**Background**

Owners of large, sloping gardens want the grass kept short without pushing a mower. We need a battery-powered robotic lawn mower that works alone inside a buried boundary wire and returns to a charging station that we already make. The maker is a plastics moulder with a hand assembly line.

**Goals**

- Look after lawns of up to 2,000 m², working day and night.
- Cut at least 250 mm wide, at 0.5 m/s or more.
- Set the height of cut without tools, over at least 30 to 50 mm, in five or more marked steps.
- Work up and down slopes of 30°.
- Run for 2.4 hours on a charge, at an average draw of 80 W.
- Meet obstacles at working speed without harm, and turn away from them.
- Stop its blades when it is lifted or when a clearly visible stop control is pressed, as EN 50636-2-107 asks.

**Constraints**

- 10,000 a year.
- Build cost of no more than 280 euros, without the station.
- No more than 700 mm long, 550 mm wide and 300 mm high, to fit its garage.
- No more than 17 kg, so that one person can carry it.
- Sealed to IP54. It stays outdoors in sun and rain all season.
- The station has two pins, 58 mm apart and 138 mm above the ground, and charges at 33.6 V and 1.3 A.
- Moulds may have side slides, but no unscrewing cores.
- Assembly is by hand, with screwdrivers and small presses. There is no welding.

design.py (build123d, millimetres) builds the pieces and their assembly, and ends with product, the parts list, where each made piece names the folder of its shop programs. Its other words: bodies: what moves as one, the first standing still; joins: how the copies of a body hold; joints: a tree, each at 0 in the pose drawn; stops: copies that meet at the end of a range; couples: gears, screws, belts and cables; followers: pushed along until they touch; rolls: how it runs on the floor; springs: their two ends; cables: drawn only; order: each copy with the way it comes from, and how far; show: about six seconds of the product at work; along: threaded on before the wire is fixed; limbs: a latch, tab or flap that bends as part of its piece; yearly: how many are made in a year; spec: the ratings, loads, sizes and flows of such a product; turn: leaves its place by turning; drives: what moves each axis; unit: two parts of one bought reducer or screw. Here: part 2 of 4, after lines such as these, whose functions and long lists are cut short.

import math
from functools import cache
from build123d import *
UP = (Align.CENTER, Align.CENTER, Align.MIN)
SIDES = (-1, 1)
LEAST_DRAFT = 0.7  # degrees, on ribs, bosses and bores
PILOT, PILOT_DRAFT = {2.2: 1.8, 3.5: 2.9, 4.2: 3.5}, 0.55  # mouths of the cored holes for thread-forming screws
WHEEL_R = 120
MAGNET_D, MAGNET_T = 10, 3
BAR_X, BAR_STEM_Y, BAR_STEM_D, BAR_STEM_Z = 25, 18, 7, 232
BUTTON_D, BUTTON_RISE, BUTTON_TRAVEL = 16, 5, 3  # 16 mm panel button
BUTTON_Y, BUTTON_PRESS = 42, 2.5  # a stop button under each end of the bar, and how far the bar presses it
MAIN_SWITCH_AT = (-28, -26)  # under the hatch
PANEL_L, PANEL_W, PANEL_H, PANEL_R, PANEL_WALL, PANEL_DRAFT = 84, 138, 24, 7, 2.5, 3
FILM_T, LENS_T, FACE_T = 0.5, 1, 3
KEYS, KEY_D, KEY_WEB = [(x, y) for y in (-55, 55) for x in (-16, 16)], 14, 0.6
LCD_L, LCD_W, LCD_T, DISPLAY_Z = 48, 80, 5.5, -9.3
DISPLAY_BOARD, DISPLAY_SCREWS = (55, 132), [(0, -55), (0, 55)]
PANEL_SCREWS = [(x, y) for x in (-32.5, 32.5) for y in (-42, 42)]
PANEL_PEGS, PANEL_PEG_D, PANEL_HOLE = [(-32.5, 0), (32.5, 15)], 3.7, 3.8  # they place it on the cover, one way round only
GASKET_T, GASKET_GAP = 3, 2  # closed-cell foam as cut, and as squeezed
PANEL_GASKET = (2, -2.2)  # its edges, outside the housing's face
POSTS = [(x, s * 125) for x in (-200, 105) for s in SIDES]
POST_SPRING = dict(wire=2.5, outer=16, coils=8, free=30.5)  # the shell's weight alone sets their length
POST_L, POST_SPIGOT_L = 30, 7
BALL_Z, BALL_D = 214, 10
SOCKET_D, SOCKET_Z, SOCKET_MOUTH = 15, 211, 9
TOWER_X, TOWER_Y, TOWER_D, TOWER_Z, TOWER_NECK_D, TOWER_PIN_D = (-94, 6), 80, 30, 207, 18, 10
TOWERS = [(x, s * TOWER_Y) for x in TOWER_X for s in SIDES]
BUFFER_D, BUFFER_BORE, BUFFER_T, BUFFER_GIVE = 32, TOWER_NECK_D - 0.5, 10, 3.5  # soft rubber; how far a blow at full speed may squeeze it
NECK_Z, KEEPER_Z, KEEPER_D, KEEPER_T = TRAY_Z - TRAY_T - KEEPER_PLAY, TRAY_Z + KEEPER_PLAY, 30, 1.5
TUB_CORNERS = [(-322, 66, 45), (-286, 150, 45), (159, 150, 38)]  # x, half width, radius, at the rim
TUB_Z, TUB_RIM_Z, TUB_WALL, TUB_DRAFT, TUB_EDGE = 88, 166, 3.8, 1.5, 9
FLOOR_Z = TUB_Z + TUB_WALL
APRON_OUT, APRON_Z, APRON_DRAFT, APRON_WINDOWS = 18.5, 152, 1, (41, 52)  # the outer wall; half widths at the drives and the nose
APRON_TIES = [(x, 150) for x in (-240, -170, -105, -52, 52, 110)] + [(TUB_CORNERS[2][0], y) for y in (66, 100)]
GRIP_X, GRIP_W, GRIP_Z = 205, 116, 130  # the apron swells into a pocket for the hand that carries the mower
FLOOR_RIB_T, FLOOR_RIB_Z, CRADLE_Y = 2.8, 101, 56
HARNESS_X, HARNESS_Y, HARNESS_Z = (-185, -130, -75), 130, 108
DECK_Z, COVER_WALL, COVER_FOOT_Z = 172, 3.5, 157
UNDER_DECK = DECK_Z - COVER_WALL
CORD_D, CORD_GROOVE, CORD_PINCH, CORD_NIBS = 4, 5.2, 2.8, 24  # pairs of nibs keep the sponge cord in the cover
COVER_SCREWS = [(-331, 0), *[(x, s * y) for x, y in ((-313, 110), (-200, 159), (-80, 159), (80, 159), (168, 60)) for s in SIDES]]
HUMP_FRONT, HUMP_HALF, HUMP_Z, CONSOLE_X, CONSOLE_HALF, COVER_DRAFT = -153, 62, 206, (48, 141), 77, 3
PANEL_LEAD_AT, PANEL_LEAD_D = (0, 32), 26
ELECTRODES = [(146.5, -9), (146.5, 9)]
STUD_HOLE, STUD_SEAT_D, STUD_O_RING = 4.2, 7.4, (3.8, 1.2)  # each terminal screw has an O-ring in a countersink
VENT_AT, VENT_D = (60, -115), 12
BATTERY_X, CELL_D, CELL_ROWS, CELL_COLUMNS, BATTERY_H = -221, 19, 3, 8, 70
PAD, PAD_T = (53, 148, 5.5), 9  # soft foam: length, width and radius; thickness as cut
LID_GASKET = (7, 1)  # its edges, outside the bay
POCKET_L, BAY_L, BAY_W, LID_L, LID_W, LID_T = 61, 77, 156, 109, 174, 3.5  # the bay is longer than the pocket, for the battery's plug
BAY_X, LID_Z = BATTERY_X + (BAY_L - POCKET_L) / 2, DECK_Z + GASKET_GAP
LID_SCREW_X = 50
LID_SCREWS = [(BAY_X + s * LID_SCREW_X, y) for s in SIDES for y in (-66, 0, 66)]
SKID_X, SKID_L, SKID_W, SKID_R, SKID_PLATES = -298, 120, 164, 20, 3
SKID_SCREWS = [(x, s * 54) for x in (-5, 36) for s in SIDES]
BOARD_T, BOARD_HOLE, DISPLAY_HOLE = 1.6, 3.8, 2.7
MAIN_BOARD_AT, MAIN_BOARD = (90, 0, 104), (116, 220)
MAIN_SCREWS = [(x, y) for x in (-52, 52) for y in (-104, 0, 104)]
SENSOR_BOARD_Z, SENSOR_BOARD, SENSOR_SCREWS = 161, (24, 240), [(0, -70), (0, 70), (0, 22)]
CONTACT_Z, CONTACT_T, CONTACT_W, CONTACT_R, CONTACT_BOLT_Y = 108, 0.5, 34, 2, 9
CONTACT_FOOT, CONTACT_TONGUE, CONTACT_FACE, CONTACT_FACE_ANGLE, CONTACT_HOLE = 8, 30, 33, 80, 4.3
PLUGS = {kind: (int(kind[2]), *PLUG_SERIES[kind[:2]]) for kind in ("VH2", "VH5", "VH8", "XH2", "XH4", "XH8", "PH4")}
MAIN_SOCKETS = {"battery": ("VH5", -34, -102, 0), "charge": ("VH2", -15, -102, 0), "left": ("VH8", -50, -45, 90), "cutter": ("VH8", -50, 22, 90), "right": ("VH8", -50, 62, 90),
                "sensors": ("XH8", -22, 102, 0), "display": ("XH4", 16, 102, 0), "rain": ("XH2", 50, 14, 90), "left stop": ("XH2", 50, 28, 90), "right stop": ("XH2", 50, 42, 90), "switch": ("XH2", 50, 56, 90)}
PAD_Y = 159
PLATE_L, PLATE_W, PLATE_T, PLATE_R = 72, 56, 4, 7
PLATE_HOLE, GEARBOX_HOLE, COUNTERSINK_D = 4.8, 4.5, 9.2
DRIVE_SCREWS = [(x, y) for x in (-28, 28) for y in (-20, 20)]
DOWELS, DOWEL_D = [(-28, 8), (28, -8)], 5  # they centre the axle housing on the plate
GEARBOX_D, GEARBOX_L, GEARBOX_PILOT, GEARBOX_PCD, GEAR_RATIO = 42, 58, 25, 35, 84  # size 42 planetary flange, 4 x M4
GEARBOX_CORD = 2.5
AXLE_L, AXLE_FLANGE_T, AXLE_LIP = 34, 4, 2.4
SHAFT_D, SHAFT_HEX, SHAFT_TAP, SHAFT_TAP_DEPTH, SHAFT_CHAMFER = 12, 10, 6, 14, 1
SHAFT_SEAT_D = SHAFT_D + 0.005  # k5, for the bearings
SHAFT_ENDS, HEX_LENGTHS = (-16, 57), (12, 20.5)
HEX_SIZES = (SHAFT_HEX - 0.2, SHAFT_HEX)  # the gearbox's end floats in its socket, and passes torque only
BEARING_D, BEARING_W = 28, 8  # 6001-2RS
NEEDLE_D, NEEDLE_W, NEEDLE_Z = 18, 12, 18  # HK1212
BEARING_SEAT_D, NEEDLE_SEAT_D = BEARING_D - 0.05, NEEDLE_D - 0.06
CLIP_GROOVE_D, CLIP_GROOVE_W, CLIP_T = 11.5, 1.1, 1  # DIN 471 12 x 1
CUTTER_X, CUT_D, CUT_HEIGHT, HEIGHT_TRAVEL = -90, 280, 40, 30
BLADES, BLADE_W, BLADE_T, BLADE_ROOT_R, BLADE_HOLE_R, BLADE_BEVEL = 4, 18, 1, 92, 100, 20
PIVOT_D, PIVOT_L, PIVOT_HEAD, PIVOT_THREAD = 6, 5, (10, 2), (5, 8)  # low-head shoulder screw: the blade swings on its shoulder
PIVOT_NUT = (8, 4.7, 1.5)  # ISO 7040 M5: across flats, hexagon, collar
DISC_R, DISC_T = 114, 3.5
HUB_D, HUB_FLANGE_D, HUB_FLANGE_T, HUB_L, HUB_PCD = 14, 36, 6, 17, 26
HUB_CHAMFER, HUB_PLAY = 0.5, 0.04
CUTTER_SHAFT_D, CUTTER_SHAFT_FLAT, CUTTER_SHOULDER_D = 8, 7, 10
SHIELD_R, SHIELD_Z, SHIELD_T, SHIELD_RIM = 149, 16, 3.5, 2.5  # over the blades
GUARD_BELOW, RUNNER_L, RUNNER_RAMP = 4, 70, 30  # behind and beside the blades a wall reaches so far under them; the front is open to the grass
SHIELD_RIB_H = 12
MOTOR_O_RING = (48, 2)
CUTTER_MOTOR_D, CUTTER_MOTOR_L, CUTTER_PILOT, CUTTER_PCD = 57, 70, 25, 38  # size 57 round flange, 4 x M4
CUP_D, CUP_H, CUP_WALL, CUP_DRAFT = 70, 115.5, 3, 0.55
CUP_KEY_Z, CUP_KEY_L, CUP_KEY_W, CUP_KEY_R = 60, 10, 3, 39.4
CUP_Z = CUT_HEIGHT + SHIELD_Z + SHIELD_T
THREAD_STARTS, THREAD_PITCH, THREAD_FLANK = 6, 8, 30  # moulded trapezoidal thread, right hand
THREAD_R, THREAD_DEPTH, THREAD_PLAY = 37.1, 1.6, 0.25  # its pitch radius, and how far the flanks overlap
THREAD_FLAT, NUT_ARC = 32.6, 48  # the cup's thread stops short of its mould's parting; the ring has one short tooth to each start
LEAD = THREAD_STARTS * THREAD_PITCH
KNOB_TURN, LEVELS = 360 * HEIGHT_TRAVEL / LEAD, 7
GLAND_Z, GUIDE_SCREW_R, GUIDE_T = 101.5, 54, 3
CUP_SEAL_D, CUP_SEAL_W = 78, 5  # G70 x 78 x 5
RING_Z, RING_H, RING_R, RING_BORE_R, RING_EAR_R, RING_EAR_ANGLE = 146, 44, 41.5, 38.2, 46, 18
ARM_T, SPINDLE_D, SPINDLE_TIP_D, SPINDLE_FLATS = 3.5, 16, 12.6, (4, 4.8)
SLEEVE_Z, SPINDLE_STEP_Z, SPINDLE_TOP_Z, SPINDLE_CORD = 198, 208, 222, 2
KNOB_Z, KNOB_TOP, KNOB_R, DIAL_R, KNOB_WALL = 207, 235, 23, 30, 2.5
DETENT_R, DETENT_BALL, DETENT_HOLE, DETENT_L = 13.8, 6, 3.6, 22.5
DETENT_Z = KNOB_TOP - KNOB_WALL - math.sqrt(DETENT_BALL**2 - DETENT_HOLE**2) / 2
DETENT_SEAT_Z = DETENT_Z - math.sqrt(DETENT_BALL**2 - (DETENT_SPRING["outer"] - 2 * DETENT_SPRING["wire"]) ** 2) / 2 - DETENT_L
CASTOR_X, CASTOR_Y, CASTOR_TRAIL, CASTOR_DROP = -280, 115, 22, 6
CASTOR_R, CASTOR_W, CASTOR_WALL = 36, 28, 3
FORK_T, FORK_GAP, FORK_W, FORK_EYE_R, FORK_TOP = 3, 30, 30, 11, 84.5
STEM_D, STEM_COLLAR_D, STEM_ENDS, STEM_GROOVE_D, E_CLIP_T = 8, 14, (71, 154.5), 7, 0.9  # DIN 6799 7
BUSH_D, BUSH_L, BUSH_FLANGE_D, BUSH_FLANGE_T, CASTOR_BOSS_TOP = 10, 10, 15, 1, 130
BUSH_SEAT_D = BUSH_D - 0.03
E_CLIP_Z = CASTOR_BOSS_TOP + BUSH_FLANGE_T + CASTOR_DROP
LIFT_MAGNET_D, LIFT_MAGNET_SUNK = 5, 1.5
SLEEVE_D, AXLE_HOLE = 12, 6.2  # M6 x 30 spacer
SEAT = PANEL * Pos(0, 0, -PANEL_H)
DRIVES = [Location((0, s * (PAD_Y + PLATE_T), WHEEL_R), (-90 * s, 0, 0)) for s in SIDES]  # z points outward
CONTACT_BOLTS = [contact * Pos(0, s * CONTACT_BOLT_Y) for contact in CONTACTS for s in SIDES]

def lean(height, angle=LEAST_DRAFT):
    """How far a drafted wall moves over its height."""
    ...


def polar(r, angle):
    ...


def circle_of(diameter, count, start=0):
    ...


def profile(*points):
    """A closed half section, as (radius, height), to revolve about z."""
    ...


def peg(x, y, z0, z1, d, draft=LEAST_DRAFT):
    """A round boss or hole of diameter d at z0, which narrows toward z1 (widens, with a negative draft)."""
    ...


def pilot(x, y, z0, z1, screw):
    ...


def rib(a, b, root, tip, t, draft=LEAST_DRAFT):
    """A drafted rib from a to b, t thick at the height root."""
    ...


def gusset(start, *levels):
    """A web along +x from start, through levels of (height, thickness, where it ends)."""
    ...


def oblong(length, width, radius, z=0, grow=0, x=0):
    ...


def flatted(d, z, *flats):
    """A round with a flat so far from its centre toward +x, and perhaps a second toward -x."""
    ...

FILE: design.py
def make_key():
    """Its collar is squeezed by a tenth between the face and the board, and seals the hole; the crown hangs in a thin web, 0.4 over its switch."""
    r, lip, foot, web = KEY_D / 2, 0.35 - FACE_T, DISPLAY_Z - 0.4, -FACE_T - KEY_WEB
    with BuildPart() as key:
        revolve(profile((0, 0.6), (r - 1, 0.6), (r - 0.15, 0), (r - 0.05, -FACE_T), (r + 3, -FACE_T), (r + 3.1, lip), (r + 4.1, lip), (r + 4.2, foot), (r + 3.1, foot), (r + 3, web), (r - 0.5, web), (r - 0.7, web - 0.2), (0, web - 0.2)))
    return key.part


def make_panel_gasket():
    with BuildPart() as gasket:
        extrude(oblong(PANEL_L, PANEL_W, PANEL_R, 0, PANEL_GASKET[0]), GASKET_T)
        extrude(oblong(PANEL_L, PANEL_W, PANEL_R, 0, PANEL_GASKET[1]), GASKET_T, mode=Mode.SUBTRACT)
    return gasket.part


# ---------------------------------------------------------------- Chassis


def tub_outline(z, grow=0):
    """The tub's rim seen from above, grown outward, at height z."""
    with BuildSketch() as sketch:
        Polygon(*[(x, -y) for x, y, r in TUB_CORNERS], *[(x, y) for x, y, r in TUB_CORNERS[::-1]], align=None)
        for x, y, r in TUB_CORNERS:
            fillet([v for v in sketch.vertices() if abs(v.X - x) + abs(abs(v.Y) - y) < 0.01], r)
        if grow:
            offset(amount=grow)
    return Pos(0, 0, z) * sketch.face()


def drafted(outline, height, angle):
    """An outline drawn up (or down, with a negative height), narrowing as it goes."""
    return extrude(outline, abs(height), dir=(0, 0, math.copysign(1, height)), taper=angle, mode=Mode.PRIVATE)


@cache
def basin(depth):
    """The sealed part of the tub as a solid, depth under its outside."""
    with BuildPart() as body:
        add(drafted(tub_outline(TUB_RIM_Z, -depth), TUB_Z + depth - TUB_RIM_Z, TUB_DRAFT))
        fillet(body.edges().group_by(Axis.Z)[0], TUB_EDGE - depth)
    return body.part


def apron(depth):
    """The outer wall and the ledge that carries it, as a solid, depth under their outside."""
    top = APRON_Z + TUB_WALL - depth
    return drafted(tub_outline(TUB_Z, APRON_OUT - depth + lean(APRON_Z - TUB_Z, APRON_DRAFT)), top - TUB_Z, APRON_DRAFT)


def grip(depth):
    """The pocket in the tail, as a solid, depth under its outside."""
    length = 2 * (GRIP_X - TUB_CORNERS[2][0])
    with BuildPart() as body:
        add(drafted(oblong(length, GRIP_W, 16, TUB_Z, -depth, GRIP_X - length / 2), GRIP_Z - depth - TUB_Z, APRON_DRAFT))
        fillet(body.edges().group_by(Axis.Z)[-1], 8 - depth)
    return body.part


def drive_window(s):
    """Through the apron, drawn out sideways by a slide."""
    half = APRON_WINDOWS[0]
    gap = lambda y, more: Wire.make_polygon([(x * (w + more), s * y, z) for x, w, z in ((-1, half + 1, TUB_Z - 1), (1, half + 1, TUB_Z - 1), (1, half, APRON_Z + more), (-1, half, APRON_Z + more))])
    return Solid.make_loft([gap(PAD_Y - 14, 0), gap(PAD_Y + 46, lean(60, 1))], True)


def nose_window():
    """Through the apron, for the charging contacts."""
    return drafted(oblong(24, 2 * APRON_WINDOWS[1], 1, TUB_Z, x=TUB_CORNERS[0][0] - APRON_OUT), APRON_Z - TUB_Z, LEAST_DRAFT)


def drive_pad():
    """Seat for a gearmotor's plate, in the drive's frame."""
    face, root = -PLATE_T, -PLATE_T - 13
    with BuildPart() as pad:
        add(peg(0, 0, root, face, GEARBOX_D + 9.2))
        for x, y in DRIVE_SCREWS:
            add(peg(x, y, root, face, 8.8))
            add(rib((0.7 * x, 0.7 * y), (0.93 * x, 0.93 * y), root, face - 0.5, FLOOR_RIB_T))
    return pad.part


def drive_holes():
    face = -PLATE_T
    return [peg(0, 0, face, face - 15, GEARBOX_D + 0.7), peg(0, 0, face, face - 1.3 * GEARBOX_CORD, GEARBOX_D + 1.7 * GEARBOX_CORD, 0),
            *[pilot(x, y, face, face - 12, 4.2) for x, y in DRIVE_SCREWS]]


def guide_screws():
    return circle_of(2 * GUIDE_SCREW_R, 4, 45)


def floor_ribs():
    side, front, rear, collar = TUB_CORNERS[1][1] - 4, BATTERY_X + POCKET_L / 2 + 1, TUB_CORNERS[2][0] - 4, CUP_SEAL_D / 2 + 2
    lines = [((x, -side), (x, side)) for x in (-165, 30, MAIN_BOARD_AT[0] - 20)]
    for s in SIDES:
        lines += [((CASTOR_X + 6, s * CASTOR_Y), (-GEARBOX_D / 2 - 4, s * CASTOR_Y)), ((front, s * 60), (-GEARBOX_D / 2 - 4, s * 60)), ((30, s * 60), (rear, s * 60)),
                  ((CUTTER_X, s * collar), (CUTTER_X, s * side)), ((-GEARBOX_D / 2 - 5, s * 22), (-GEARBOX_D / 2 - 5, s * side)),
                  ((CASTOR_X, s * (CASTOR_Y - 6)), (CASTOR_X, 0))]
    lines += [((front, 0), (CUTTER_X - collar, 0)), ((CUTTER_X + collar, 0), (MAIN_BOARD_AT[0] + MAIN_SCREWS[0][0] - 2, 0))]
    return [rib(a, b, FLOOR_Z - 1, FLOOR_RIB_Z, FLOOR_RIB_T) for a, b in lines]


@cache
def tub_moulding():
    root, ledge, (bx, by, bz) = FLOOR_Z - 1, APRON_Z + TUB_WALL, MAIN_BOARD_AT
    with BuildPart() as tub:
        add([apron(0), grip(0)])
        add([apron(TUB_WALL), grip(TUB_WALL), nose_window(), *[drive_window(s) for s in SIDES]], mode=Mode.SUBTRACT)
        for x, y in APRON_TIES:
            out = (1, 0) if x == TUB_CORNERS[2][0] else (0, 1)
            add([rib((x - 3 * out[0], s * (y - 3 * out[1])), (x + 17 * out[0], s * (y + 17 * out[1])), APRON_Z + 1, TUB_Z + 14, 3) for s in SIDES])
        add([basin(0), drafted(tub_outline(ledge, 0.2), TUB_RIM_Z - ledge, LEAST_DRAFT)])
        add([peg(x, y, ledge, UNDER_DECK, 8.8) for x, y in COVER_SCREWS])
        add([drive * drive_pad() for drive in DRIVES])
        add(basin(TUB_WALL), mode=Mode.SUBTRACT)
        add(floor_ribs())
        # Collar for the motor cup's seal, and bosses for its guide
        add(peg(CUTTER_X, 0, root, GLAND_Z, CUP_SEAL_D + 7))
        add([peg(CUTTER_X + x, y, root, GLAND_Z, 7.6) for x, y in guide_screws()])
        # Battery pocket
        add(drafted(oblong(POCKET_L, BAY_W, CELL_D / 2, root, 2, BATTERY_X), 34, LEAST_DRAFT))
        add(drafted(oblong(POCKET_L, BAY_W, CELL_D / 2, root + 34, -0.6, BATTERY_X), -33, LEAST_DRAFT), mode=Mode.SUBTRACT)
        # Castor bosses with their gussets, cradles for the gearmotors, bosses for the main board, posts that hold the harness
        for s in SIDES:
            add(peg(CASTOR_X, s * CASTOR_Y, root, CASTOR_BOSS_TOP, BUSH_D + 7))
            add([rib((CASTOR_X + x * 0.25, s * (CASTOR_Y + y * 0.25)), (CASTOR_X + x, s * (CASTOR_Y + y)), root, CASTOR_BOSS_TOP - 10, FLOOR_RIB_T + 0.2) for x, y in ((-13.5, 6), (15, 18), (15, -18))])
            add(rib((-GEARBOX_D / 2 - 4.5, s * CRADLE_Y), (30, s * CRADLE_Y), root, WHEEL_R - 8, FLOOR_RIB_T))
        add(Location((0, 0, WHEEL_R), (90, 0, 0)) * peg(0, 0, -CRADLE_Y - 2, CRADLE_Y + 2, GEARBOX_D + 0.5, 0), mode=Mode.SUBTRACT)
        add([peg(bx + x, by + y, root, bz, 7.4) for x, y in MAIN_SCREWS])
        add([peg(SKID_X + x, y, root, TUB_Z + 17, 8.8) for x, y in SKID_SCREWS])
        add([rib((x - 4, s * y), (x + 4, s * y), root, HARNESS_Z + 8, FLOOR_RIB_T) for x in HARNESS_X for y in (HARNESS_Y - 8, HARNESS_Y + 8) for s in SIDES])
        # Holes
        add([drive * hole for drive in DRIVES for hole in drive_holes()], mode=Mode.SUBTRACT)
        add([peg(CUTTER_X, 0, FLOOR_Z, TUB_Z, CUP_D + 1.4), peg(CUTTER_X, 0, FLOOR_Z, GLAND_Z, CUP_SEAL_D - 0.2, -PILOT_DRAFT)], mode=Mode.SUBTRACT)
        add([pilot(CUTTER_X + x, y, GLAND_Z, TUB_Z + 2.2, 3.5) for x, y in guide_screws()], mode=Mode.SUBTRACT)
        add([pilot(x, y, UNDER_DECK, APRON_Z + 2.5, 4.2) for x, y in COVER_SCREWS], mode=Mode.SUBTRACT)
        add([pilot(bx + x, by + y, bz, FLOOR_Z, 3.5) for x, y in MAIN_SCREWS], mode=Mode.SUBTRACT)
        add([pilot(SKID_X + x, y, TUB_Z, TUB_Z + 14.5, 4.2) for x, y in SKID_SCREWS], mode=Mode.SUBTRACT)
        add([peg(CASTOR_X, s * CASTOR_Y, end, (TUB_Z + CASTOR_BOSS_TOP) / 2, BUSH_D - 0.5) for s in SIDES for end in (TUB_Z, CASTOR_BOSS_TOP)], mode=Mode.SUBTRACT)
    return tub.part


def stud_hole(wall):
    return [peg(0, 0, 1, -wall - 1, STUD_HOLE, 0), peg(0, 0, 0.5, -2, STUD_SEAT_D + 1, 45)]


def make_tub():
    with BuildPart() as tub:
        add(tub_moulding())
        add([bolt * hole for bolt in CONTACT_BOLTS for hole in stud_hole(TUB_WALL)], mode=Mode.SUBTRACT)
        add([peg(CASTOR_X, s * CASTOR_Y, TUB_Z, CASTOR_BOSS_TOP, BUSH_SEAT_D, 0) for s in SIDES], mode=Mode.SUBTRACT)  # reamed in line, and filled with grease between the bushes
    return tub.part


def make_skid_plate():
    """Three of them guard the nose, and keep 15 N on the castors up a slope of 30 degrees."""
    with BuildPart() as plate:
        with BuildSketch():
            RectangleRounded(SKID_L, SKID_W, SKID_R)
            with Locations(*SKID_SCREWS):
                Circle(PLATE_HOLE / 2, mode=Mode.SUBTRACT)
        extrude(amount=PLATE_T)
    return plate.part


@cache
def cover_body(depth):
    """Deck, hump and sloping console as one solid, depth under their outside."""
    front, rear = CONSOLE_X
    root = DECK_Z - 5
    with BuildPart() as console:
        add(drafted(oblong(rear - front, 2 * CONSOLE_HALF, 12, root, -depth, (front + rear) / 2), 60, COVER_DRAFT))
        split(bisect_by=Plane(SEAT).offset(-depth), keep=Keep.BOTTOM)
    with BuildPart() as hump:
        add(drafted(oblong(rear - 20 - HUMP_FRONT, 2 * HUMP_HALF, 40, root, -depth, (rear - 20 + HUMP_FRONT) / 2), HUMP_Z - depth - root, COVER_DRAFT))
        fillet(hump.edges().group_by(Axis.Z)[-1], 5 - depth)
        split(bisect_by=Plane.YZ.offset(front + 12), keep=Keep.BOTTOM)
    with BuildPart() as body:
        add(drafted(tub_outline(COVER_FOOT_Z, APRON_OUT + 0.8 - depth), DECK_Z - depth - COVER_FOOT_Z, COVER_DRAFT))
        fillet(body.edges().group_by(Axis.Z)[-1], 4.5 - depth)
        add([hump.part, console.part])
    return body.part


def seat_hole(x, y, d):
    """Through the console's slope, drawn upright."""
    at = (SEAT * Pos(x, y)).position
    reach = d / 6 + 0.5
    return peg(at.X, at.Y, at.Z - COVER_WALL - reach, at.Z + reach, d)


BUTTON_HOLES = [*[(BAR_X, s * BUTTON_Y) for s in SIDES], MAIN_SWITCH_AT]


def tower(x, y):
    """With a gusset fore and aft, and a web to the hump."""
    gussets = [Location((x, y), angle) * gusset(TOWER_D / 2 - 2, (DECK_Z, 2.8, TOWER_D), (TOWER_Z - 6, 2, TOWER_D / 2 + 1)) for angle in (0, 180)]
    web = rib((x, math.copysign(HUMP_HALF - 2.6, y)), (x, y), DECK_Z, HUMP_Z - 7, 2.8)
    return [peg(x, y, DECK_Z, TOWER_Z, TOWER_D), peg(x, y, TOWER_Z, NECK_Z, TOWER_NECK_D + 0.2), peg(x, y, NECK_Z, KEEPER_Z, TOWER_PIN_D), *gussets, web]


def tower_hollows(x, y):
    """The boss for its washer's screw hangs inside the neck."""
    shoulder, roof, boss = TOWER_Z - COVER_WALL, NECK_Z - 2.5, KEEPER_Z - 15
    with BuildPart() as room:
        add([peg(x, y, UNDER_DECK, shoulder, TOWER_D - 2 * COVER_WALL), peg(x, y, shoulder, roof, TOWER_NECK_D - 4.8)])
        add(peg(x, y, roof, boss, 8.6), mode=Mode.SUBTRACT)
    return [room.part, pilot(x, y, KEEPER_Z, boss + 2.5, 4.2)]


def cord_nibs():
    middle, d = tub_outline(0, -TUB_WALL / 2).outer_wire(), CORD_GROOVE - CORD_PINCH
    places = [middle @ u + (middle % u).cross(Vector(0, 0, s * CORD_GROOVE / 2)) for u in [(k + 0.5) / CORD_NIBS for k in range(CORD_NIBS)] for s in SIDES]
    return [peg(at.X, at.Y, UNDER_DECK, TUB_RIM_Z + 0.3, d, 0) for at in places]


def panel_holes():
    """For the panel's screws and pegs, drilled square to the console's slope."""
    return [SEAT * Pos(x, y) for x, y in PANEL_SCREWS + PANEL_PEGS]


@cache
def cover_moulding():
    under, under_hump, bay = UNDER_DECK, HUMP_Z - COVER_WALL, lambda z, grow: oblong(BAY_L, BAY_W, CELL_D / 2, z, grow, BAY_X)
    bay_end, bore = BAY_X + LID_SCREW_X, POST_SPRING["outer"] - 2 * POST_SPRING["wire"]
    with BuildPart() as cover:
        add(cover_body(0))
        add(cover_body(COVER_WALL), mode=Mode.SUBTRACT)
        # Groove for the sealing cord, and ribs
        for s in SIDES:
            middle = -TUB_WALL / 2 + s * (CORD_GROOVE / 2 + 1)
            add(extrude(tub_outline(under, middle + 1) - tub_outline(under, middle - 1), -3, dir=(0, 0, 1), mode=Mode.PRIVATE))
            add([rib((x, s * y), (x, s * 144), under + 1, under - 8, 2.4) for x, y in ((bay_end, -1), (85, CONSOLE_HALF), *[(at + t * TOWER_D / 2, HUMP_HALF) for at in TOWER_X for t in SIDES])])
            add(rib((bay_end, s * 100), (TUB_CORNERS[2][0] - 6, s * 100), under + 1, under - 8, 2.4))
        add(cord_nibs())
        # Battery bay, and bosses for its lid and for the sensor board
        add(drafted(bay(under + 1, 2.2), -9, LEAST_DRAFT))
        add(drafted(bay(DECK_Z, 0), under - 8 - DECK_Z, LEAST_DRAFT), mode=Mode.SUBTRACT)
        add([peg(x, y, under + 1, DECK_Z - 14, 7.4) for x, y in LID_SCREWS])
        add([pilot(x, y, DECK_Z, DECK_Z - 11.5, 3.5) for x, y in LID_SCREWS], mode=Mode.SUBTRACT)
        add([peg(CASTOR_X + x, y, under + 1, SENSOR_BOARD_Z, 7.4) for x, y in SENSOR_SCREWS])
        add([pilot(CASTOR_X + x, y, SENSOR_BOARD_Z, under + 1, 3.5) for x, y in SENSOR_SCREWS], mode=Mode.SUBTRACT)
        # Spigots for the shell's springs, and the towers that limit its float
        add([peg(x, y, DECK_Z, DECK_Z + POST_SPIGOT_L, bore + 0.06) for x, y in POSTS])
        add([peg(x, y, under, DECK_Z + POST_SPIGOT_L - 2.5, bore - 5) for x, y in POSTS], mode=Mode.SUBTRACT)
        add([solid for x, y in TOWERS for solid in tower(x, y)])
        add([hollow for x, y in TOWERS for hollow in tower_hollows(x, y)], mode=Mode.SUBTRACT)
        # Sleeve for the height spindle, tube for the detent, and the dial's pointer
        add(peg(CUTTER_X, 0, under_hump, SLEEVE_Z, SPINDLE_D + 7.6))
        add([peg(CUTTER_X, 0, SLEEVE_Z, HUMP_Z, SPINDLE_D + 0.4), peg(CUTTER_X, 0, SLEEVE_Z, SLEEVE_Z + 1.35 * SPINDLE_CORD, SPINDLE_D + 1.6 * SPINDLE_CORD, 0)], mode=Mode.SUBTRACT)
        add(peg(CUTTER_X + DETENT_R, 0, HUMP_Z, DETENT_Z + 0.6, DETENT_BALL + 4))
        add(peg(CUTTER_X + DETENT_R, 0, DETENT_SEAT_Z, DETENT_Z + 0.6, DETENT_BALL, -LEAST_DRAFT), mode=Mode.SUBTRACT)
        add(rib((CUTTER_X + DIAL_R + 1, 0), (CUTTER_X + DIAL_R + 8, 0), HUMP_Z, KNOB_Z + KNOB_WALL, 1.5))
        # Holes
        add([peg(x, y, DECK_Z, under, 4.5) for x, y in COVER_SCREWS], mode=Mode.SUBTRACT)
        add([Pos(x, y, DECK_Z) * hole for x, y in ELECTRODES for hole in stud_hole(COVER_WALL)], mode=Mode.SUBTRACT)
        add([peg(*VENT_AT, DECK_Z, under, VENT_D + 0.2), *[peg(x, y, HUMP_Z, under_hump, BUTTON_D + 0.3) for x, y in BUTTON_HOLES]], mode=Mode.SUBTRACT)
        add(seat_hole(*PANEL_LEAD_AT, PANEL_LEAD_D), mode=Mode.SUBTRACT)
    return cover.part


def make_cover():
    with BuildPart() as cover:
        add(cover_moulding())
        add([place * peg(0, 0, 1, -COVER_WALL - 1, PANEL_HOLE, 0) for place in panel_holes()], mode=Mode.SUBTRACT)
    return cover.part


def make_battery_lid():
    screws, frame = [(x - BAY_X, y) for x, y in LID_SCREWS], LID_SCREW_X - 6
    with BuildPart() as lid:
        add(drafted(oblong(LID_L, LID_W, 8), LID_T, 1))
        add([peg(x, y, 0, -GASKET_GAP, 8) for x, y in screws])  # limit the gasket's squeeze
        add([rib((s * frame, -BAY_W / 2 - 2), (s * frame, BAY_W / 2 + 2), LID_T, LID_T + 5, 2.2) for s in SIDES])
        with GridLocations(0, BAY_W / 4, 1, 5):
            add(rib((-frame, 0), (frame, 0), LID_T, LID_T + 5, 2.2))
        add([peg(x, y, LID_T, -GASKET_GAP, 4) for x, y in screws], mode=Mode.SUBTRACT)
    return lid.part


def make_lid_gasket():
    with BuildPart() as gasket:
        extrude(oblong(BAY_L, BAY_W, CELL_D / 2, 0, LID_GASKET[0]), GASKET_T)
        extrude(oblong(BAY_L, BAY_W, CELL_D / 2, 0, LID_GASKET[1]), GASKET_T, mode=Mode.SUBTRACT)
    return gasket.part


def make_battery_pad():
    with BuildPart() as pad:
        extrude(oblong(*PAD), PAD_T)
    return pad.part


def make_contact():
    """In the frame of CONTACTS. Its face stands behind the whole height of the window; the station's pin butts on it, and 5 mm of push give 9 N."""
    with BuildPart() as contact:
        with BuildSketch(Plane.XZ):
            with BuildLine():
                knee = Vector(CONTACT_FOOT + CONTACT_R, CONTACT_TONGUE)
                FilletPolyline((-CONTACT_FOOT, CONTACT_T / 2), (knee.X, CONTACT_T / 2), knee, knee + Vector(polar(CONTACT_FACE, 90 - CONTACT_FACE_ANGLE)), radius=CONTACT_R + CONTACT_T / 2)
            trace(line_width=CONTACT_T)
        extrude(amount=CONTACT_W / 2, both=True)
        with Locations(*[(0, s * CONTACT_BOLT_Y) for s in SIDES]):
            Cylinder(CONTACT_HOLE / 2, 4 * CONTACT_T, mode=Mode.SUBTRACT)
    return contact.part


def board(size, screws, hole):
    with BuildPart() as plate:
        with BuildSketch():
            RectangleRounded(*size, 3)
            with Locations(*screws):
                Circle(hole / 2, mode=Mode.SUBTRACT)
        extrude(amount=BOARD_T)
    return plate.part


def make_main_board():
    bare = board(MAIN_BOARD, MAIN_SCREWS, BOARD_HOLE)
    with BuildPart() as plate:
        add(bare)
        for kind, x, y, turn in MAIN_SOCKETS.values():
            if kind.startswith("VH"):  # the power sockets' posts
                with Locations(Location((x, y, BOARD_T), turn)), GridLocations(PLUGS[kind][1], 1, PLUGS[kind][0], 1):
                    Hole(0.85)
    return plate.part


def make_sensor_board():
    """Hangs under the deck with its parts downward."""
    return board(SENSOR_BOARD, [(x, -y) for x, y in SENSOR_SCREWS], BOARD_HOLE)


def make_display_board():
    return board(DISPLAY_BOARD, DISPLAY_SCREWS, DISPLAY_HOLE)


# ---------------------------------------------------------------- Shell posts


def stud_core():
    return [peg(0, 0, -POST_SPIGOT_L, 0, 5.4), peg(0, 0, 0, BALL_Z - DECK_Z - POST_L + 1.8, 3.6)]


def make_ball_stud():
    """z = 0 lies on the spring."""
    bore, ball = POST_SPRING["outer"] - 2 * POST_SPRING["wire"], BALL_Z - DECK_Z - POST_L
    flange = POST_SPRING["outer"] / 2 + 0.3
    with BuildPart() as stud:
        revolve(profile((0, -POST_SPIGOT_L), (bore / 2 - 0.6, -POST_SPIGOT_L), (bore / 2 + 0.03, 1 - POST_SPIGOT_L), (bore / 2 + 0.03, 0), (flange, 0), (flange, 2.2), (4.2, 2.6), (3.5, 4), (3.5, ball), (0, ball)))
        with Locations((0, 0, ball)):
            Sphere(BALL_D / 2)
        add(stud_core(), mode=Mode.SUBTRACT)
    return stud.part


def make_bump_buffer():
    with BuildPart() as buffer:
        with BuildSketch():
            Circle(BUFFER_D / 2)
            Circle(BUFFER_BORE / 2, mode=Mode.SUBTRACT)
        extrude(amount=BUFFER_T)
    return buffer.part


def make_ball_socket():
    """z = 0 is the ball's centre."""
    seat, r = SOCKET_Z - BALL_Z, SOCKET_D / 2 + 0.1
    with BuildPart() as socket:
        revolve(profile((5.6, seat - 2), (r + 2, seat - 2), (r + 2, seat), (r, seat), (r - 0.15, 6.2), (r - 1, 7), (0, 7), (0, 0), (SOCKET_MOUTH / 2, 0), (SOCKET_MOUTH / 2, seat)))
        Sphere(BALL_D / 2, mode=Mode.SUBTRACT)
    return socket.part


# ---------------------------------------------------------------- Drive: z = 0 is the plate's outer face


def gearbox_screws():
    return circle_of(GEARBOX_PCD, 4)


def make_motor_plate():
    with BuildPart() as plate:
        with BuildSketch():
            RectangleRounded(PLATE_L, PLATE_W, PLATE_R)
            Circle(GEARBOX_PILOT / 2 + 0.05, mode=Mode.SUBTRACT)
            with Locations(*DRIVE_SCREWS):
                Circle(PLATE_HOLE / 2, mode=Mode.SUBTRACT)
            with Locations(*DOWELS):
                Circle(DOWEL_D / 2, mode=Mode.SUBTRACT)
        extrude(amount=-PLATE_T)
        with Locations(*gearbox_screws()):
            CounterSinkHole(GEARBOX_HOLE / 2, COUNTERSINK_D / 2, counter_sink_angle=90)
    return plate.part


def axle_moulding():
    seat, bore, t = BEARING_D / 2, NEEDLE_D / 2, AXLE_FLANGE_T
    with BuildPart() as housing:
        add(drafted(oblong(PLATE_L, PLATE_W, PLATE_R, -3, AXLE_LIP), t + 3, LEAST_DRAFT))
        add(drafted(oblong(PLATE_L, PLATE_W, PLATE_R, -3, 0.4), 3, LEAST_DRAFT), mode=Mode.SUBTRACT)  # its lip covers the plate's cut edge
        add([peg(x, y, 0, -2, DOWEL_D - 0.04, 0) for x, y in DOWELS] + [peg(x, y, -2, -2.6, DOWEL_D - 0.04, 45) for x, y in DOWELS])
        revolve(profile((0, t), (seat + 3.9, t), (seat + 3.7, BEARING_W + 1.5), (bore + 4.8, BEARING_W + 4.5), (bore + 3.6, NEEDLE_Z), (bore + 3.3, AXLE_L), (0, AXLE_L)))
        add([gusset(bore + 1, (t, 3.2, reach), (AXLE_L - 2, 2.4, bore + 3)).rotate(Axis.Z, angle) for angle, reach in ((0, 35), (90, 27), (180, 35), (270, 27))])
        revolve(profile((0, 0), (seat + 0.4, 0), (seat - 0.3, 1), (seat - 0.45, BEARING_W), (bore + 2.6, BEARING_W), (bore + 1.2, BEARING_W + 3), (bore + 1, NEEDLE_Z - 3.5), (bore - 0.3, NEEDLE_Z - 1),
                        (bore - 0.5, AXLE_L - 1), (bore + 0.4, AXLE_L), (0, AXLE_L)), mode=Mode.SUBTRACT)
        add([peg(x, y, t, 0, 4.7) for x, y in DRIVE_SCREWS], mode=Mode.SUBTRACT)
    return housing.part


def make_axle_housing():
    with BuildPart() as housing:
        add(axle_moulding())
        add([peg(0, 0, 0, BEARING_W, BEARING_SEAT_D, 0), peg(0, 0, BEARING_W, AXLE_L, NEEDLE_SEAT_D, 0)], mode=Mode.SUBTRACT)  # bored in line; a drawn cup is pressed to depth, not onto a shoulder
    return housing.part


CLIP_GROOVES = (-CLIP_GROOVE_W, BEARING_W)
SHAFT_DRILL, SHAFT_DRILL_DEPTH = 5, SHAFT_TAP_DEPTH + 4


def make_wheel_shaft():
    inner, outer = SHAFT_ENDS
    with BuildPart() as shaft:
        add(peg(0, 0, inner, outer, SHAFT_SEAT_D, 0))
        chamfer(shaft.edges().filter_by(GeomType.CIRCLE), SHAFT_CHAMFER)
        for z, length, across in zip(SHAFT_ENDS, (HEX_LENGTHS[0], -HEX_LENGTHS[1]), HEX_SIZES):
            with BuildSketch(Plane.XY.offset(z)):
                Circle(SHAFT_D)
                RegularPolygon(across / 2, 6, major_radius=False, mode=Mode.SUBTRACT)
            extrude(amount=length, mode=Mode.SUBTRACT)
        for z in CLIP_GROOVES:
            revolve(profile((CLIP_GROOVE_D / 2, z), (SHAFT_D, z), (SHAFT_D, z + CLIP_GROOVE_W), (CLIP_GROOVE_D / 2, z + CLIP_GROOVE_W)), mode=Mode.SUBTRACT)
        tapped, drilled, r = outer - SHAFT_TAP_DEPTH, outer - SHAFT_DRILL_DEPTH, SHAFT_DRILL / 2
        revolve(profile((0, outer), (SHAFT_TAP / 2, outer), (SHAFT_TAP / 2, tapped), (r, tapped), (r, drilled), (0, drilled - lean(r, 31))), mode=Mode.SUBTRACT)
    return shaft.part


# ---------------------------------------------------------------- Cutter and height setting: on the cutter's axis


def helical(section, first, arc):
    """A half section swept to the right about z through an arc, from +x at the height first."""
    return Pos(0, 0, first) * Solid.sweep(section, Edge.make_helix(LEAD, LEAD * arc / 360, THREAD_R), is_frenet=True)


def tooth(root, crest):
    """The thread's section between two radii, about z = 0."""
    half = lambda r: (THREAD_PITCH / 2 - THREAD_PLAY) / 2 + lean((r - THREAD_R) * math.copysign(1, root - crest), THREAD_FLANK)
    return profile((root, -half(root)), (crest, -half(crest)), (crest, half(crest)), (root, half(root)))


def cup_radius(z):
    """The cup's outside, z above its underside. It has the seal's size at the lip when it stands highest."""
    return CUP_D / 2 + lean(z - (FLOOR_Z - CUP_Z - HEIGHT_TRAVEL / 2), CUP_DRAFT)


def motor_screws():
    return circle_of(CUTTER_PCD, 4, 45)

NUT_Z = THREAD_PITCH / 2  # the middle of a ring's tooth at its lower end
CUP_THREAD_Z = RING_Z + NUT_Z - THREAD_PITCH / 2 - CUP_Z  # a thread of the cup would pass +x at this height


def cup_thread():
    """The half that faces +y: a row of arcs, cut off flat at both ends."""
    low, section = CUP_KEY_Z + CUP_KEY_L, tooth(cup_radius(CUP_H) - 1, THREAD_R + THREAD_DEPTH / 2)
    heights = [CUP_THREAD_Z + k * THREAD_PITCH for k in range(-THREAD_STARTS, THREAD_STARTS)]
    with BuildPart() as arcs:
        add([helical(section, z, 180) for z in heights if low - LEAD / 2 + THREAD_PITCH / 2 < z < CUP_H - THREAD_PITCH / 2])
        with BuildSketch(Plane.XZ):
            with Locations((0, low - 0.5)):
                Rectangle(2 * THREAD_FLAT + 1, CUP_H - low, align=(Align.CENTER, Align.MIN))
        extrude(amount=-CUP_D, taper=1.5, mode=Mode.INTERSECT)
    return arcs.part


def make_motor_cup():
    w, arcs = CUP_WALL, cup_thread()
    with BuildPart() as cup:
        revolve(profile((CUTTER_PILOT / 2 + 0.1, 0), (cup_radius(0) - 1, 0), (cup_radius(1.5), 1.5), (cup_radius(CUP_H), CUP_H), (cup_radius(CUP_H) - w, CUP_H),
                        (cup_radius(w) - w, w + 1), (cup_radius(w) - w - 1, w), (CUTTER_PILOT / 2 + 0.15, w)))
        add([arcs, arcs.rotate(Axis.Z, 180)])
        with Locations((0, 0, CUP_KEY_Z)), PolarLocations(CUP_KEY_R, 2):
            Box(CUP_KEY_R - CUP_D / 2 + 1, CUP_KEY_W, CUP_KEY_L, align=(Align.MAX, Align.CENTER, Align.MIN))
        add([peg(x, y, w, 0, 4.5) for x, y in motor_screws()], mode=Mode.SUBTRACT)
        middle, cord = sum(MOTOR_O_RING) / 2, MOTOR_O_RING[1]  # the groove that seals the motor's face
        revolve(profile((middle - 0.7 * cord, w), (middle + 0.7 * cord, w), (middle + 0.68 * cord, w - 0.78 * cord), (middle - 0.68 * cord, w - 0.78 * cord)), mode=Mode.SUBTRACT)
    return cup.part


RING_EARS = [polar(RING_EAR_R, 180 + s * RING_EAR_ANGLE) for s in SIDES]


def under_tooth():
    """What lies under one of the ring's teeth, up to its middle. The mould's lower half reaches up here, in a shallow relief of the bore."""
    with BuildPart() as room:
        add(helical(profile((RING_BORE_R - 4, -RING_H), (RING_R, -RING_H), (RING_R, 0), (RING_BORE_R - 4, 0)), NUT_Z, NUT_ARC))
        add(peg(0, 0, 0, RING_H, 2 * RING_BORE_R + 1), mode=Mode.INTERSECT)
    return room.part


def make_height_ring():
    with BuildPart() as ring:
        revolve(profile((RING_BORE_R, 0), (RING_R - lean(RING_H), 0), (RING_R, RING_H), (RING_BORE_R + lean(RING_H), RING_H)))
        with PolarLocations(0, THREAD_STARTS):
            add(under_tooth(), mode=Mode.SUBTRACT)
            add(helical(tooth(RING_BORE_R + 1, THREAD_R - THREAD_DEPTH / 2), NUT_Z, NUT_ARC))
        add([peg(x, y, RING_H, RING_H - 15, 7) for x, y in RING_EARS])
        add([rib((0.88 * x, 0.88 * y), (x, y), RING_H, RING_H - 15, 3) for x, y in RING_EARS])
        add([pilot(x, y, RING_H, RING_H - 15, 3.5) for x, y in RING_EARS], mode=Mode.SUBTRACT)
    return ring.part


def make_cup_guide():
    """z = 0 lies on the tub's collar; its spigot centres it there, and keeps the seal."""
    shelf, inner, bore = RING_Z - GLAND_Z, CUP_D / 2 + 1, RING_R - 0.25
    spigot, end = CUP_SEAL_D / 2 - 0.15, FLOOR_Z + CUP_SEAL_W + 0.2 - GLAND_Z
    with BuildPart() as guide:
        revolve(profile((inner - 0.2, end), (spigot - 0.5, end), (spigot - 0.06, end + 0.6), (spigot, 0), (GUIDE_SCREW_R + 6, 0), (GUIDE_SCREW_R + 6, GUIDE_T), (bore + 3.1, GUIDE_T), (bore + 2.5, shelf + 6),
                        (bore + 0.5, shelf + 6), (bore, shelf + 4.5), (bore - 0.55, GUIDE_T), (inner - 0.1, GUIDE_T)))
        with PolarLocations(0, 2):  # a pair of rails for each of the cup's keys, and plain ones outside its thread; the ring turns on their tops
            add([rib((inner, s * (CUP_KEY_W / 2 + 1.5)), (bore + 1.5, s * (CUP_KEY_W / 2 + 1.5)), GUIDE_T, shelf, 2.8) for s in SIDES])
            add([rib((RING_BORE_R - 0.2, 0), (bore + 1.5, 0), GUIDE_T, shelf, 2.8).rotate(Axis.Z, angle) for angle in (60, 120)])
        add([peg(x, y, GUIDE_T, 0, 4) for x, y in guide_screws()], mode=Mode.SUBTRACT)
    return guide.part


def make_height_arm():
    """z = 0 lies on the ring. It is one-sided, so that the cutter's lead leaves the cup behind it."""
    base = RING_Z + RING_H
    collar, step, top = SLEEVE_Z - 0.6 - base, SPINDLE_STEP_Z - base, SPINDLE_TOP_Z - base
    with BuildPart() as arm:
        with BuildSketch() as plate:
            Circle(SPINDLE_D / 2 + 2.5)
            with Locations(*RING_EARS):
                Circle(4.5)
            make_hull()
        extrude(amount=ARM_T, taper=1)
        add([peg(0, 0, ARM_T, collar, SPINDLE_D + 4.6), peg(0, 0, collar, step, SPINDLE_D + 0.1)])
        add(peg(0, 0, collar, collar + 0.6, SPINDLE_D + 2.6))  # keeps the O-ring in its gland
        add(drafted(flatted(SPINDLE_TIP_D, step, *SPINDLE_FLATS), top - step, 0.55))
        add([rib((0.18 * x, 0.18 * y), (0.86 * x, 0.86 * y), ARM_T, collar - 0.3, 2.6) for x, y in RING_EARS])
        add([peg(0, 0, 0, collar - 3, SPINDLE_D - 2.6), peg(0, 0, collar - 3, step - 3, SPINDLE_D - 6.5), pilot(0, 0, top, step, 3.5)], mode=Mode.SUBTRACT)
        add([peg(x, y, ARM_T, 0, 3.9) for x, y in RING_EARS], mode=Mode.SUBTRACT)
    return arm.part


def make_height_knob():
    w, top, seat, foot = KNOB_WALL, KNOB_TOP - KNOB_Z, SPINDLE_TOP_Z - KNOB_Z, SPINDLE_STEP_Z + 0.3 - KNOB_Z
    hub = SPINDLE_TIP_D / 2 + 2
    with BuildPart() as knob:
        revolve(profile((KNOB_R - w, 0), (DIAL_R, 0), (DIAL_R, w), (KNOB_R, w), (KNOB_R - 0.5, top - 1.5), (KNOB_R - 2, top), (5.2, top), (5, seat + w), (1.95, seat + w), (1.95, seat),
                        (0, seat), (0, foot), (hub, foot), (hub + 0.3, top - w), (KNOB_R - w - 1.3, top - w), (KNOB_R - w - 0.5, top - w - 0.8)))
        add(drafted(flatted(SPINDLE_TIP_D + 0.2, foot, *[flat + 0.1 for flat in SPINDLE_FLATS]), seat - foot, 0.55), mode=Mode.SUBTRACT)
        add([peg(x, y, w, top - 2.5, 3.2) for x, y in circle_of(2 * KNOB_R - 1, 18)])
        for k in range(LEVELS):  # a seat for the ball and a tick at each 5 mm of height
            angle = KNOB_TURN * (k / (LEVELS - 1) - 0.5)
            add(peg(*polar(DETENT_R, angle), top - w, top - w + 1.3, DETENT_HOLE, 0), mode=Mode.SUBTRACT)
            add(rib(polar(KNOB_R + 2, angle), polar(DIAL_R - 0.8, angle), w, w - 0.5, 1.1), mode=Mode.SUBTRACT)
    return knob.part


def shield_outline(z, grow=0):
    """Round, with a straight runner along each side."""
    r, tangent = SHIELD_R, Vector(polar(SHIELD_R, 90 + 2 * math.degrees(math.atan(RUNNER_L / SHIELD_R))))
    with BuildSketch() as sketch:
        with BuildLine():
            ThreePointArc((r, 0), polar(r, 45), (0, r))
            FilletPolyline((0, r), (-RUNNER_L, r), tangent, radius=25)
            RadiusArc(tangent, (-r, 0), -r)
            mirror(about=Plane.XZ)
        make_face()
        if grow:
            offset(amount=grow)
    return Pos(0, 0, z) * sketch.face()


GUARD_Z = -SHIELD_T - SHIELD_Z - GUARD_BELOW


def shield_mouth():
    """Where the wall is left away: across the front, and up the runners' ramps."""
    rim, start = -SHIELD_T - SHIELD_RIM, -RUNNER_L - 10
    with BuildPart() as mouth:
        with BuildSketch(Plane.XZ):
            Polygon((-2 * SHIELD_R, GUARD_Z), (start + lean(rim - GUARD_Z, 90 - RUNNER_RAMP), GUARD_Z), (start, rim), (-2 * SHIELD_R, rim), align=None)
        extrude(amount=2 * SHIELD_R, both=True)
    return mouth.part


def make_blade_shield():
    """z = 0 lies against the cup's underside."""
    t, seat, h = SHIELD_T, cup_radius(0) + 0.2, SHIELD_RIB_H
    with BuildPart() as shield:
        add(drafted(shield_outline(GUARD_Z), -GUARD_Z, LEAST_DRAFT))
        fillet(shield.edges().group_by(Axis.Z)[-1], t + 0.5)
        add([drafted(shield_outline(GUARD_Z, -t), -t - GUARD_Z, LEAST_DRAFT), shield_mouth()], mode=Mode.SUBTRACT)
        revolve(profile((seat, 0), (seat + 0.3, h), (seat + 2.8, h), (seat + 3, 0)))
        with PolarLocations(0, 12):
            add(gusset(seat + 1.5, (0, 2.8, SHIELD_R - 6), (h, 2.4, 2 * seat)))
        add([peg(0, 0, 0, -t, HUB_D + 2, -LEAST_DRAFT), *[peg(x, y, 0, -t, 4.5) for x, y in motor_screws()]], mode=Mode.SUBTRACT)
    return shield.part


def hub_screws():
    return circle_of(HUB_PCD, 4, 45)


def make_blade_hub():
    """z = 0 is flush with the disc's underside."""
    r, flange, c = HUB_D / 2, HUB_FLANGE_D / 2, HUB_CHAMFER
    with BuildPart() as hub:
        revolve(profile((0, 0), (r - c, 0), (r, c), (r, DISC_T), (flange - c, DISC_T), (flange, DISC_T + c), (flange, DISC_T + HUB_FLANGE_T - c), (flange - c, DISC_T + HUB_FLANGE_T), (r, DISC_T + HUB_FLANGE_T), (r, HUB_L - c), (r - c, HUB_L), (0, HUB_L)))
        extrude(flatted(CUTTER_SHAFT_D + HUB_PLAY, 0, CUTTER_SHAFT_FLAT - (CUTTER_SHAFT_D - HUB_PLAY) / 2), HUB_L, mode=Mode.SUBTRACT)
        add([peg(x, y, 0, HUB_L, 4, 0) for x, y in hub_screws()], mode=Mode.SUBTRACT)
    return hub.part


def make_blade_disc():
    """z = 0 is its underside, over the blades."""
    t, (across, high, _) = DISC_T, PIVOT_NUT
    with BuildPart() as disc:
        revolve(profile((HUB_D / 2 + 0.1, 0), (DISC_R, 0), (DISC_R - 0.1, t + 4), (DISC_R - 2.7, t + 4), (DISC_R - 2.8, t), (HUB_D / 2 + 0.15, t)))
        with PolarLocations(0, 2 * BLADES, 90 / BLADES):
            add(rib((HUB_FLANGE_D / 2 + 1, 0), (DISC_R - 2, 0), t - 1, t + 4, 2.6))
        with PolarLocations(BLADE_HOLE_R, BLADES):
            add(peg(0, 0, t, t + high, across + 6.5))
            add(peg(0, 0, 0, t, PIVOT_D + 0.05, -PILOT_DRAFT), mode=Mode.SUBTRACT)
        with BuildSketch(Plane.XY.offset(t)):  # pockets that hold the nuts
            with PolarLocations(BLADE_HOLE_R, BLADES):
                RegularPolygon(across / 2 + 0.02, 6, major_radius=False)
        extrude(amount=high, taper=-LEAST_DRAFT, mode=Mode.SUBTRACT)
        add([peg(x, y, t, 0, 4.4) for x, y in hub_screws()], mode=Mode.SUBTRACT)
    return disc.part


BLADE_TIP = math.sqrt(CUT_D**2 - BLADE_W**2) / 2  # its corners sweep the cut
BLADE_LAND, BLADE_HOLE_D = 0.1, PIVOT_D + 0.2


def make_blade():
    """Ground on both long edges, so that it cuts either way round. It swings back under the disc when it meets a stone."""
    half, bevel = BLADE_W / 2, (BLADE_T - BLADE_LAND) / math.tan(math.radians(BLADE_BEVEL))
    with BuildPart() as blade:
        with BuildSketch(Plane.YZ.offset(BLADE_ROOT_R)):
            Polygon((-half, 0), (half, 0), (half, BLADE_LAND), (half - bevel, BLADE_T), (bevel - half, BLADE_T), (-half, BLADE_LAND), align=None)
        extrude(amount=BLADE_TIP - BLADE_ROOT_R)
        add(peg(BLADE_HOLE_R, 0, 0, BLADE_T, BLADE_HOLE_D, 0), mode=Mode.SUBTRACT)
    return blade.part


# ---------------------------------------------------------------- Castor: on its swivel axis, z = 0 on the ground

FORK_KNEE = FORK_TOP - 2 * FORK_T  # where the bends end


def fork_leg():
    """A leg seen from the side, as (x, z)."""
    with BuildSketch() as leg:
        with Locations((0, FORK_KNEE)):
            Rectangle(FORK_W, FORK_T, align=(Align.CENTER, Align.MAX))
        with Locations((CASTOR_TRAIL, CASTOR_R)):
            Circle(FORK_EYE_R)
        make_hull()
    return leg.face()


def make_castor_fork():
    half = FORK_GAP / 2
    with BuildPart() as fork:
        with BuildSketch(Plane.YZ) as bridge:
            with Locations((0, FORK_TOP)):
                RectangleRounded(FORK_GAP + 2 * FORK_T, FORK_GAP, 2 * FORK_T, align=(Align.CENTER, Align.MAX))
            with Locations((0, FORK_TOP - FORK_T)):
                RectangleRounded(FORK_GAP, FORK_GAP, FORK_T, align=(Align.CENTER, Align.MAX), mode=Mode.SUBTRACT)
            split(bisect_by=Plane.ZX.offset(FORK_KNEE))
        extrude(amount=FORK_W / 2, both=True)
        for s in SIDES:
            extrude(Plane.XZ.offset(-s * half) * fork_leg(), FORK_T, dir=(0, s, 0))
        add(peg(0, 0, FORK_TOP, FORK_KNEE, STEM_D + 0.2, 0), mode=Mode.SUBTRACT)
        with Locations(Location((CASTOR_TRAIL, 0, CASTOR_R), (90, 0, 0))):
            Cylinder(AXLE_HOLE / 2, 2 * FORK_GAP, mode=Mode.SUBTRACT)
    return fork.part


STEM_RUN_D, STEM_GROOVE_W = STEM_D - 0.2, E_CLIP_T + 0.1  # the stem drops freely in wet bushes too


def make_castor_stem():
    (low, top), r, collar = STEM_ENDS, STEM_RUN_D / 2, TUB_Z - BUSH_FLANGE_T
    pocket = LIFT_MAGNET_D / 2 + 0.05
    with BuildPart() as stem:
        revolve(profile((0, low), (STEM_D / 2, low), (STEM_D / 2, FORK_TOP), (STEM_COLLAR_D / 2, FORK_TOP), (STEM_COLLAR_D / 2, collar), (r, collar), (r, E_CLIP_Z), (STEM_GROOVE_D / 2, E_CLIP_Z),
                        (STEM_GROOVE_D / 2, E_CLIP_Z + STEM_GROOVE_W), (r, E_CLIP_Z + STEM_GROOVE_W), (r, top - 0.5), (r - 0.5, top), (pocket, top), (pocket, top - LIFT_MAGNET_SUNK), (0, top - LIFT_MAGNET_SUNK)))
    return stem.part


def make_castor_wheel():
    """About z, with its middle at z = 0."""
    half, w, bore = CASTOR_W / 2, CASTOR_WALL, SLEEVE_D / 2 + 0.1
    with BuildPart() as wheel:
        with BuildSketch(Plane.XZ):
            with BuildLine():
                ThreePointArc((CASTOR_R - 1.2, -half), (CASTOR_R, 0), (CASTOR_R - 1.2, half))
                side = [(CASTOR_R - 1.2, half), (CASTOR_R - w - 0.2, half), (CASTOR_R - w - 0.4, w / 2), (bore + w + 0.2, w / 2), (bore + w, half + 0.7), (bore + 0.15, half + 0.7)]
                Polyline(*side, (bore, 0), *[(r, -z) for r, z in side[::-1]])
            make_face()
        revolve(axis=Axis.Z)
        with PolarLocations(0, 6):
            add([rib((bore + 2, 0), (CASTOR_R - w, 0), 0, s * (half - 1), 2.4) for s in SIDES])
    return wheel.part


# ---------------------------------------------------------------- Bought parts

SCREW_HEADS = {"TAPPING": {2.2: (4.2, 1.8), 3.5: (6.6, 2.9), 4.2: (8, 3.5)}, "ISO7380": {4: (7.6, 2.2), 6: (10.5, 3.3)}, "ISO7045": {4: (8, 3.1)}, "ISO4762": {6: (10, 6)}}


def make_screw(kind, d, length):
    head, h = SCREW_HEADS[kind][d]
    r, tip = d / 2, (0.1 * d, 0.8 * d) if kind == "TAPPING" else (0.39 * d, 0.12 * d)
    rim, crown = {"ISO7380": (0.3, 0.45), "ISO4762": (0.9, 0.9)}.get(kind, (0.55, 0.65))
    with BuildPart() as screw:
        revolve(profile((0, -length), (tip[0], -length), (r, tip[1] - length), (r, 0), (head / 2, 0), (head / 2, rim * h), (crown * head / 2, h), (0, h)))
        with BuildSketch(Plane.XY.offset(h)):
            if kind in ("ISO7380", "ISO4762"):
                RegularPolygon(0.32 * d, 6, major_radius=False)
            else:
                Rectangle(d, 0.22 * d)
                Rectangle(0.22 * d, d)
        extrude(amount=-0.55 * h, mode=Mode.SUBTRACT)
    return screw.part


def make_countersunk_screw():
    with BuildPart() as screw:
        revolve(profile((0, -10), (1.6, -10), (2, -9.6), (2, -2.48), (4.48, 0), (0, 0)))
        with BuildSketch():
            RegularPolygon(1.25, 6, major_radius=False)
        extrude(amount=-1.5, mode=Mode.SUBTRACT)
    return screw.part


def make_nut(d, across, h, collar=0):
    with BuildPart() as nut:
        with BuildSketch():
            RegularPolygon(across / 2, 6, major_radius=False)
        extrude(amount=h)
        if collar:
            add(peg(0, 0, h, h + collar, 0.94 * across, 15))
        add(peg(0, 0, 0, h + collar, d, 0), mode=Mode.SUBTRACT)
    return nut.part


def make_ring(bore, outside, length):
    """Washers, spacers, bearing rings, and coil springs at their fitted length."""
    with BuildPart() as ring:
        revolve(profile((bore / 2, 0), (outside / 2, 0), (outside / 2, length), (bore / 2, length)))
    return ring.part


def make_shoulder_screw():
    """z = 0 under its head."""
    (head, h), (d, length) = PIVOT_HEAD, PIVOT_THREAD
    end = -PIVOT_L - length
    with BuildPart() as screw:
        revolve(profile((0, end), (d / 2 - 0.5, end), (d / 2, end + 0.5), (d / 2, -PIVOT_L), (PIVOT_D / 2, -PIVOT_L), (PIVOT_D / 2, 0), (head / 2, 0), (head / 2, h - 0.6), (head / 2 - 0.6, h), (0, h)))
        with BuildSketch(Plane.XY.offset(h)):
            RegularPolygon(1.5, 6, major_radius=False)
        extrude(amount=-3, mode=Mode.SUBTRACT)
    return screw.part


def make_spring(spring, length):
    return make_ring(spring["outer"] - 2 * spring["wire"], spring["outer"], length)


def make_o_ring(bore, cord):
    with BuildPart() as ring:
        Torus((bore + cord) / 2, cord / 2)
    return ring.part


def make_magnet(d):
    with BuildPart() as magnet:
        Cylinder(d / 2, MAGNET_T, align=UP)
        chamfer(magnet.edges().filter_by(GeomType.CIRCLE), 0.15)
    return magnet.part


def make_ball():
    with BuildPart() as ball:
        Sphere(DETENT_BALL / 2)
    return ball.part


def make_e_clip():
    with BuildPart() as clip:
        with BuildSketch():
            Circle(STEM_GROOVE_D)
            Circle(STEM_GROOVE_D / 2, mode=Mode.SUBTRACT)
            Rectangle(STEM_D, 0.88 * STEM_GROOVE_D, align=(Align.MIN, Align.CENTER), mode=Mode.SUBTRACT)
            with PolarLocations(STEM_GROOVE_D / 2, 2, 125, 220):
                Circle(1.8, mode=Mode.SUBTRACT)
        extrude(amount=E_CLIP_T)
    return clip.part


def make_circlip():
    inner, lug, gap = CLIP_GROOVE_D / 2, 3.3, 3.3
    with BuildPart() as clip:
        with BuildSketch():
            with Locations((0, 0.36)):
                Circle(inner + 1.44)
            with Locations((0, -0.6 * inner)):
                Rectangle(gap + 6.8, inner + lug, align=(Align.CENTER, Align.MAX))
            Circle(inner + lug, mode=Mode.INTERSECT)
            Circle(inner, mode=Mode.SUBTRACT)
            Rectangle(gap, inner + 2 * lug, align=(Align.CENTER, Align.MAX), mode=Mode.SUBTRACT)
            with Locations(*[(s * 3.35, -6.5) for s in SIDES]):
                Circle(0.85, mode=Mode.SUBTRACT)
        extrude(amount=CLIP_T)
    return clip.part


def make_needle_cup():
    with BuildPart() as cup:
        Cylinder(NEEDLE_D / 2, NEEDLE_W)
        fillet(cup.edges().filter_by(GeomType.CIRCLE), 0.8)
        Cylinder(NEEDLE_D / 2 - 1, NEEDLE_W - 2, mode=Mode.SUBTRACT)
        Cylinder(SHAFT_D / 2 + 0.4, NEEDLE_W, mode=Mode.SUBTRACT)
    return Pos(0, 0, NEEDLE_W / 2) * cup.part


def make_needles():
    middle, room = SHAFT_D / 2 + 1, NEEDLE_W - 2
    with BuildPart() as needles:
        Cylinder(middle + 0.5, room - 0.2)
        Cylinder(middle - 0.4, room, mode=Mode.SUBTRACT)
        with PolarLocations(middle, 17):
            Cylinder(0.99, room - 1.4)
    return Pos(0, 0, NEEDLE_W / 2) * needles.part


def make_lip_seal(bore, outside, w):
    r, lip = outside / 2, bore / 2 - w / 30
    with BuildPart() as seal:
        revolve(profile((r, 0), (r, w), (r - 1, w), (r - 1, 1), (lip + 1, 1), (lip + 0.6, w - 0.4), (lip, w - 0.8), (lip + 0.5, 0)))
    return seal.part


def make_bush():
    """z = 0 under its flange."""
    r, end = BUSH_D / 2, BUSH_FLANGE_T - BUSH_L
    with BuildPart() as bush:
        revolve(profile((STEM_D / 2, end), (r - 0.45, end), (r, end + 0.8), (r, 0), (BUSH_FLANGE_D / 2, 0), (BUSH_FLANGE_D / 2, BUSH_FLANGE_T), (STEM_D / 2 + 0.3, BUSH_FLANGE_T), (STEM_D / 2, BUSH_FLANGE_T - 0.3)))
    return bush.part


def make_gearbox_housing():
    """The gearmotor's four parts have z = 0 on its flange."""
    r = GEARBOX_D / 2
    with BuildPart() as housing:
        revolve(profile((9.05, 2), (GEARBOX_PILOT / 2, 2), (GEARBOX_PILOT / 2, 0), (r - 0.5, 0), (r, -0.5), (r, -GEARBOX_L), (r - 3, -GEARBOX_L), (r - 3, -14), (9.05, -14)))
        add([peg(x, y, 0, -9, 4, 0) for x, y in gearbox_screws()], mode=Mode.SUBTRACT)
    return housing.part


def make_gearbox_carrier():
    r = GEARBOX_D / 2 - 3.2
    with BuildPart() as carrier:
        revolve(profile((0, -0.2), (9, -0.2), (9, -14.1), (r, -14.1), (r, 0.1 - GEARBOX_L), (4.2, 0.1 - GEARBOX_L), (4.2, 14 - GEARBOX_L), (0, 14 - GEARBOX_L)))
        with BuildSketch():
            RegularPolygon(SHAFT_HEX / 2 + 0.03, 6, major_radius=False)
        extrude(amount=-HEX_LENGTHS[0] - 0.5, mode=Mode.SUBTRACT)
    return carrier.part
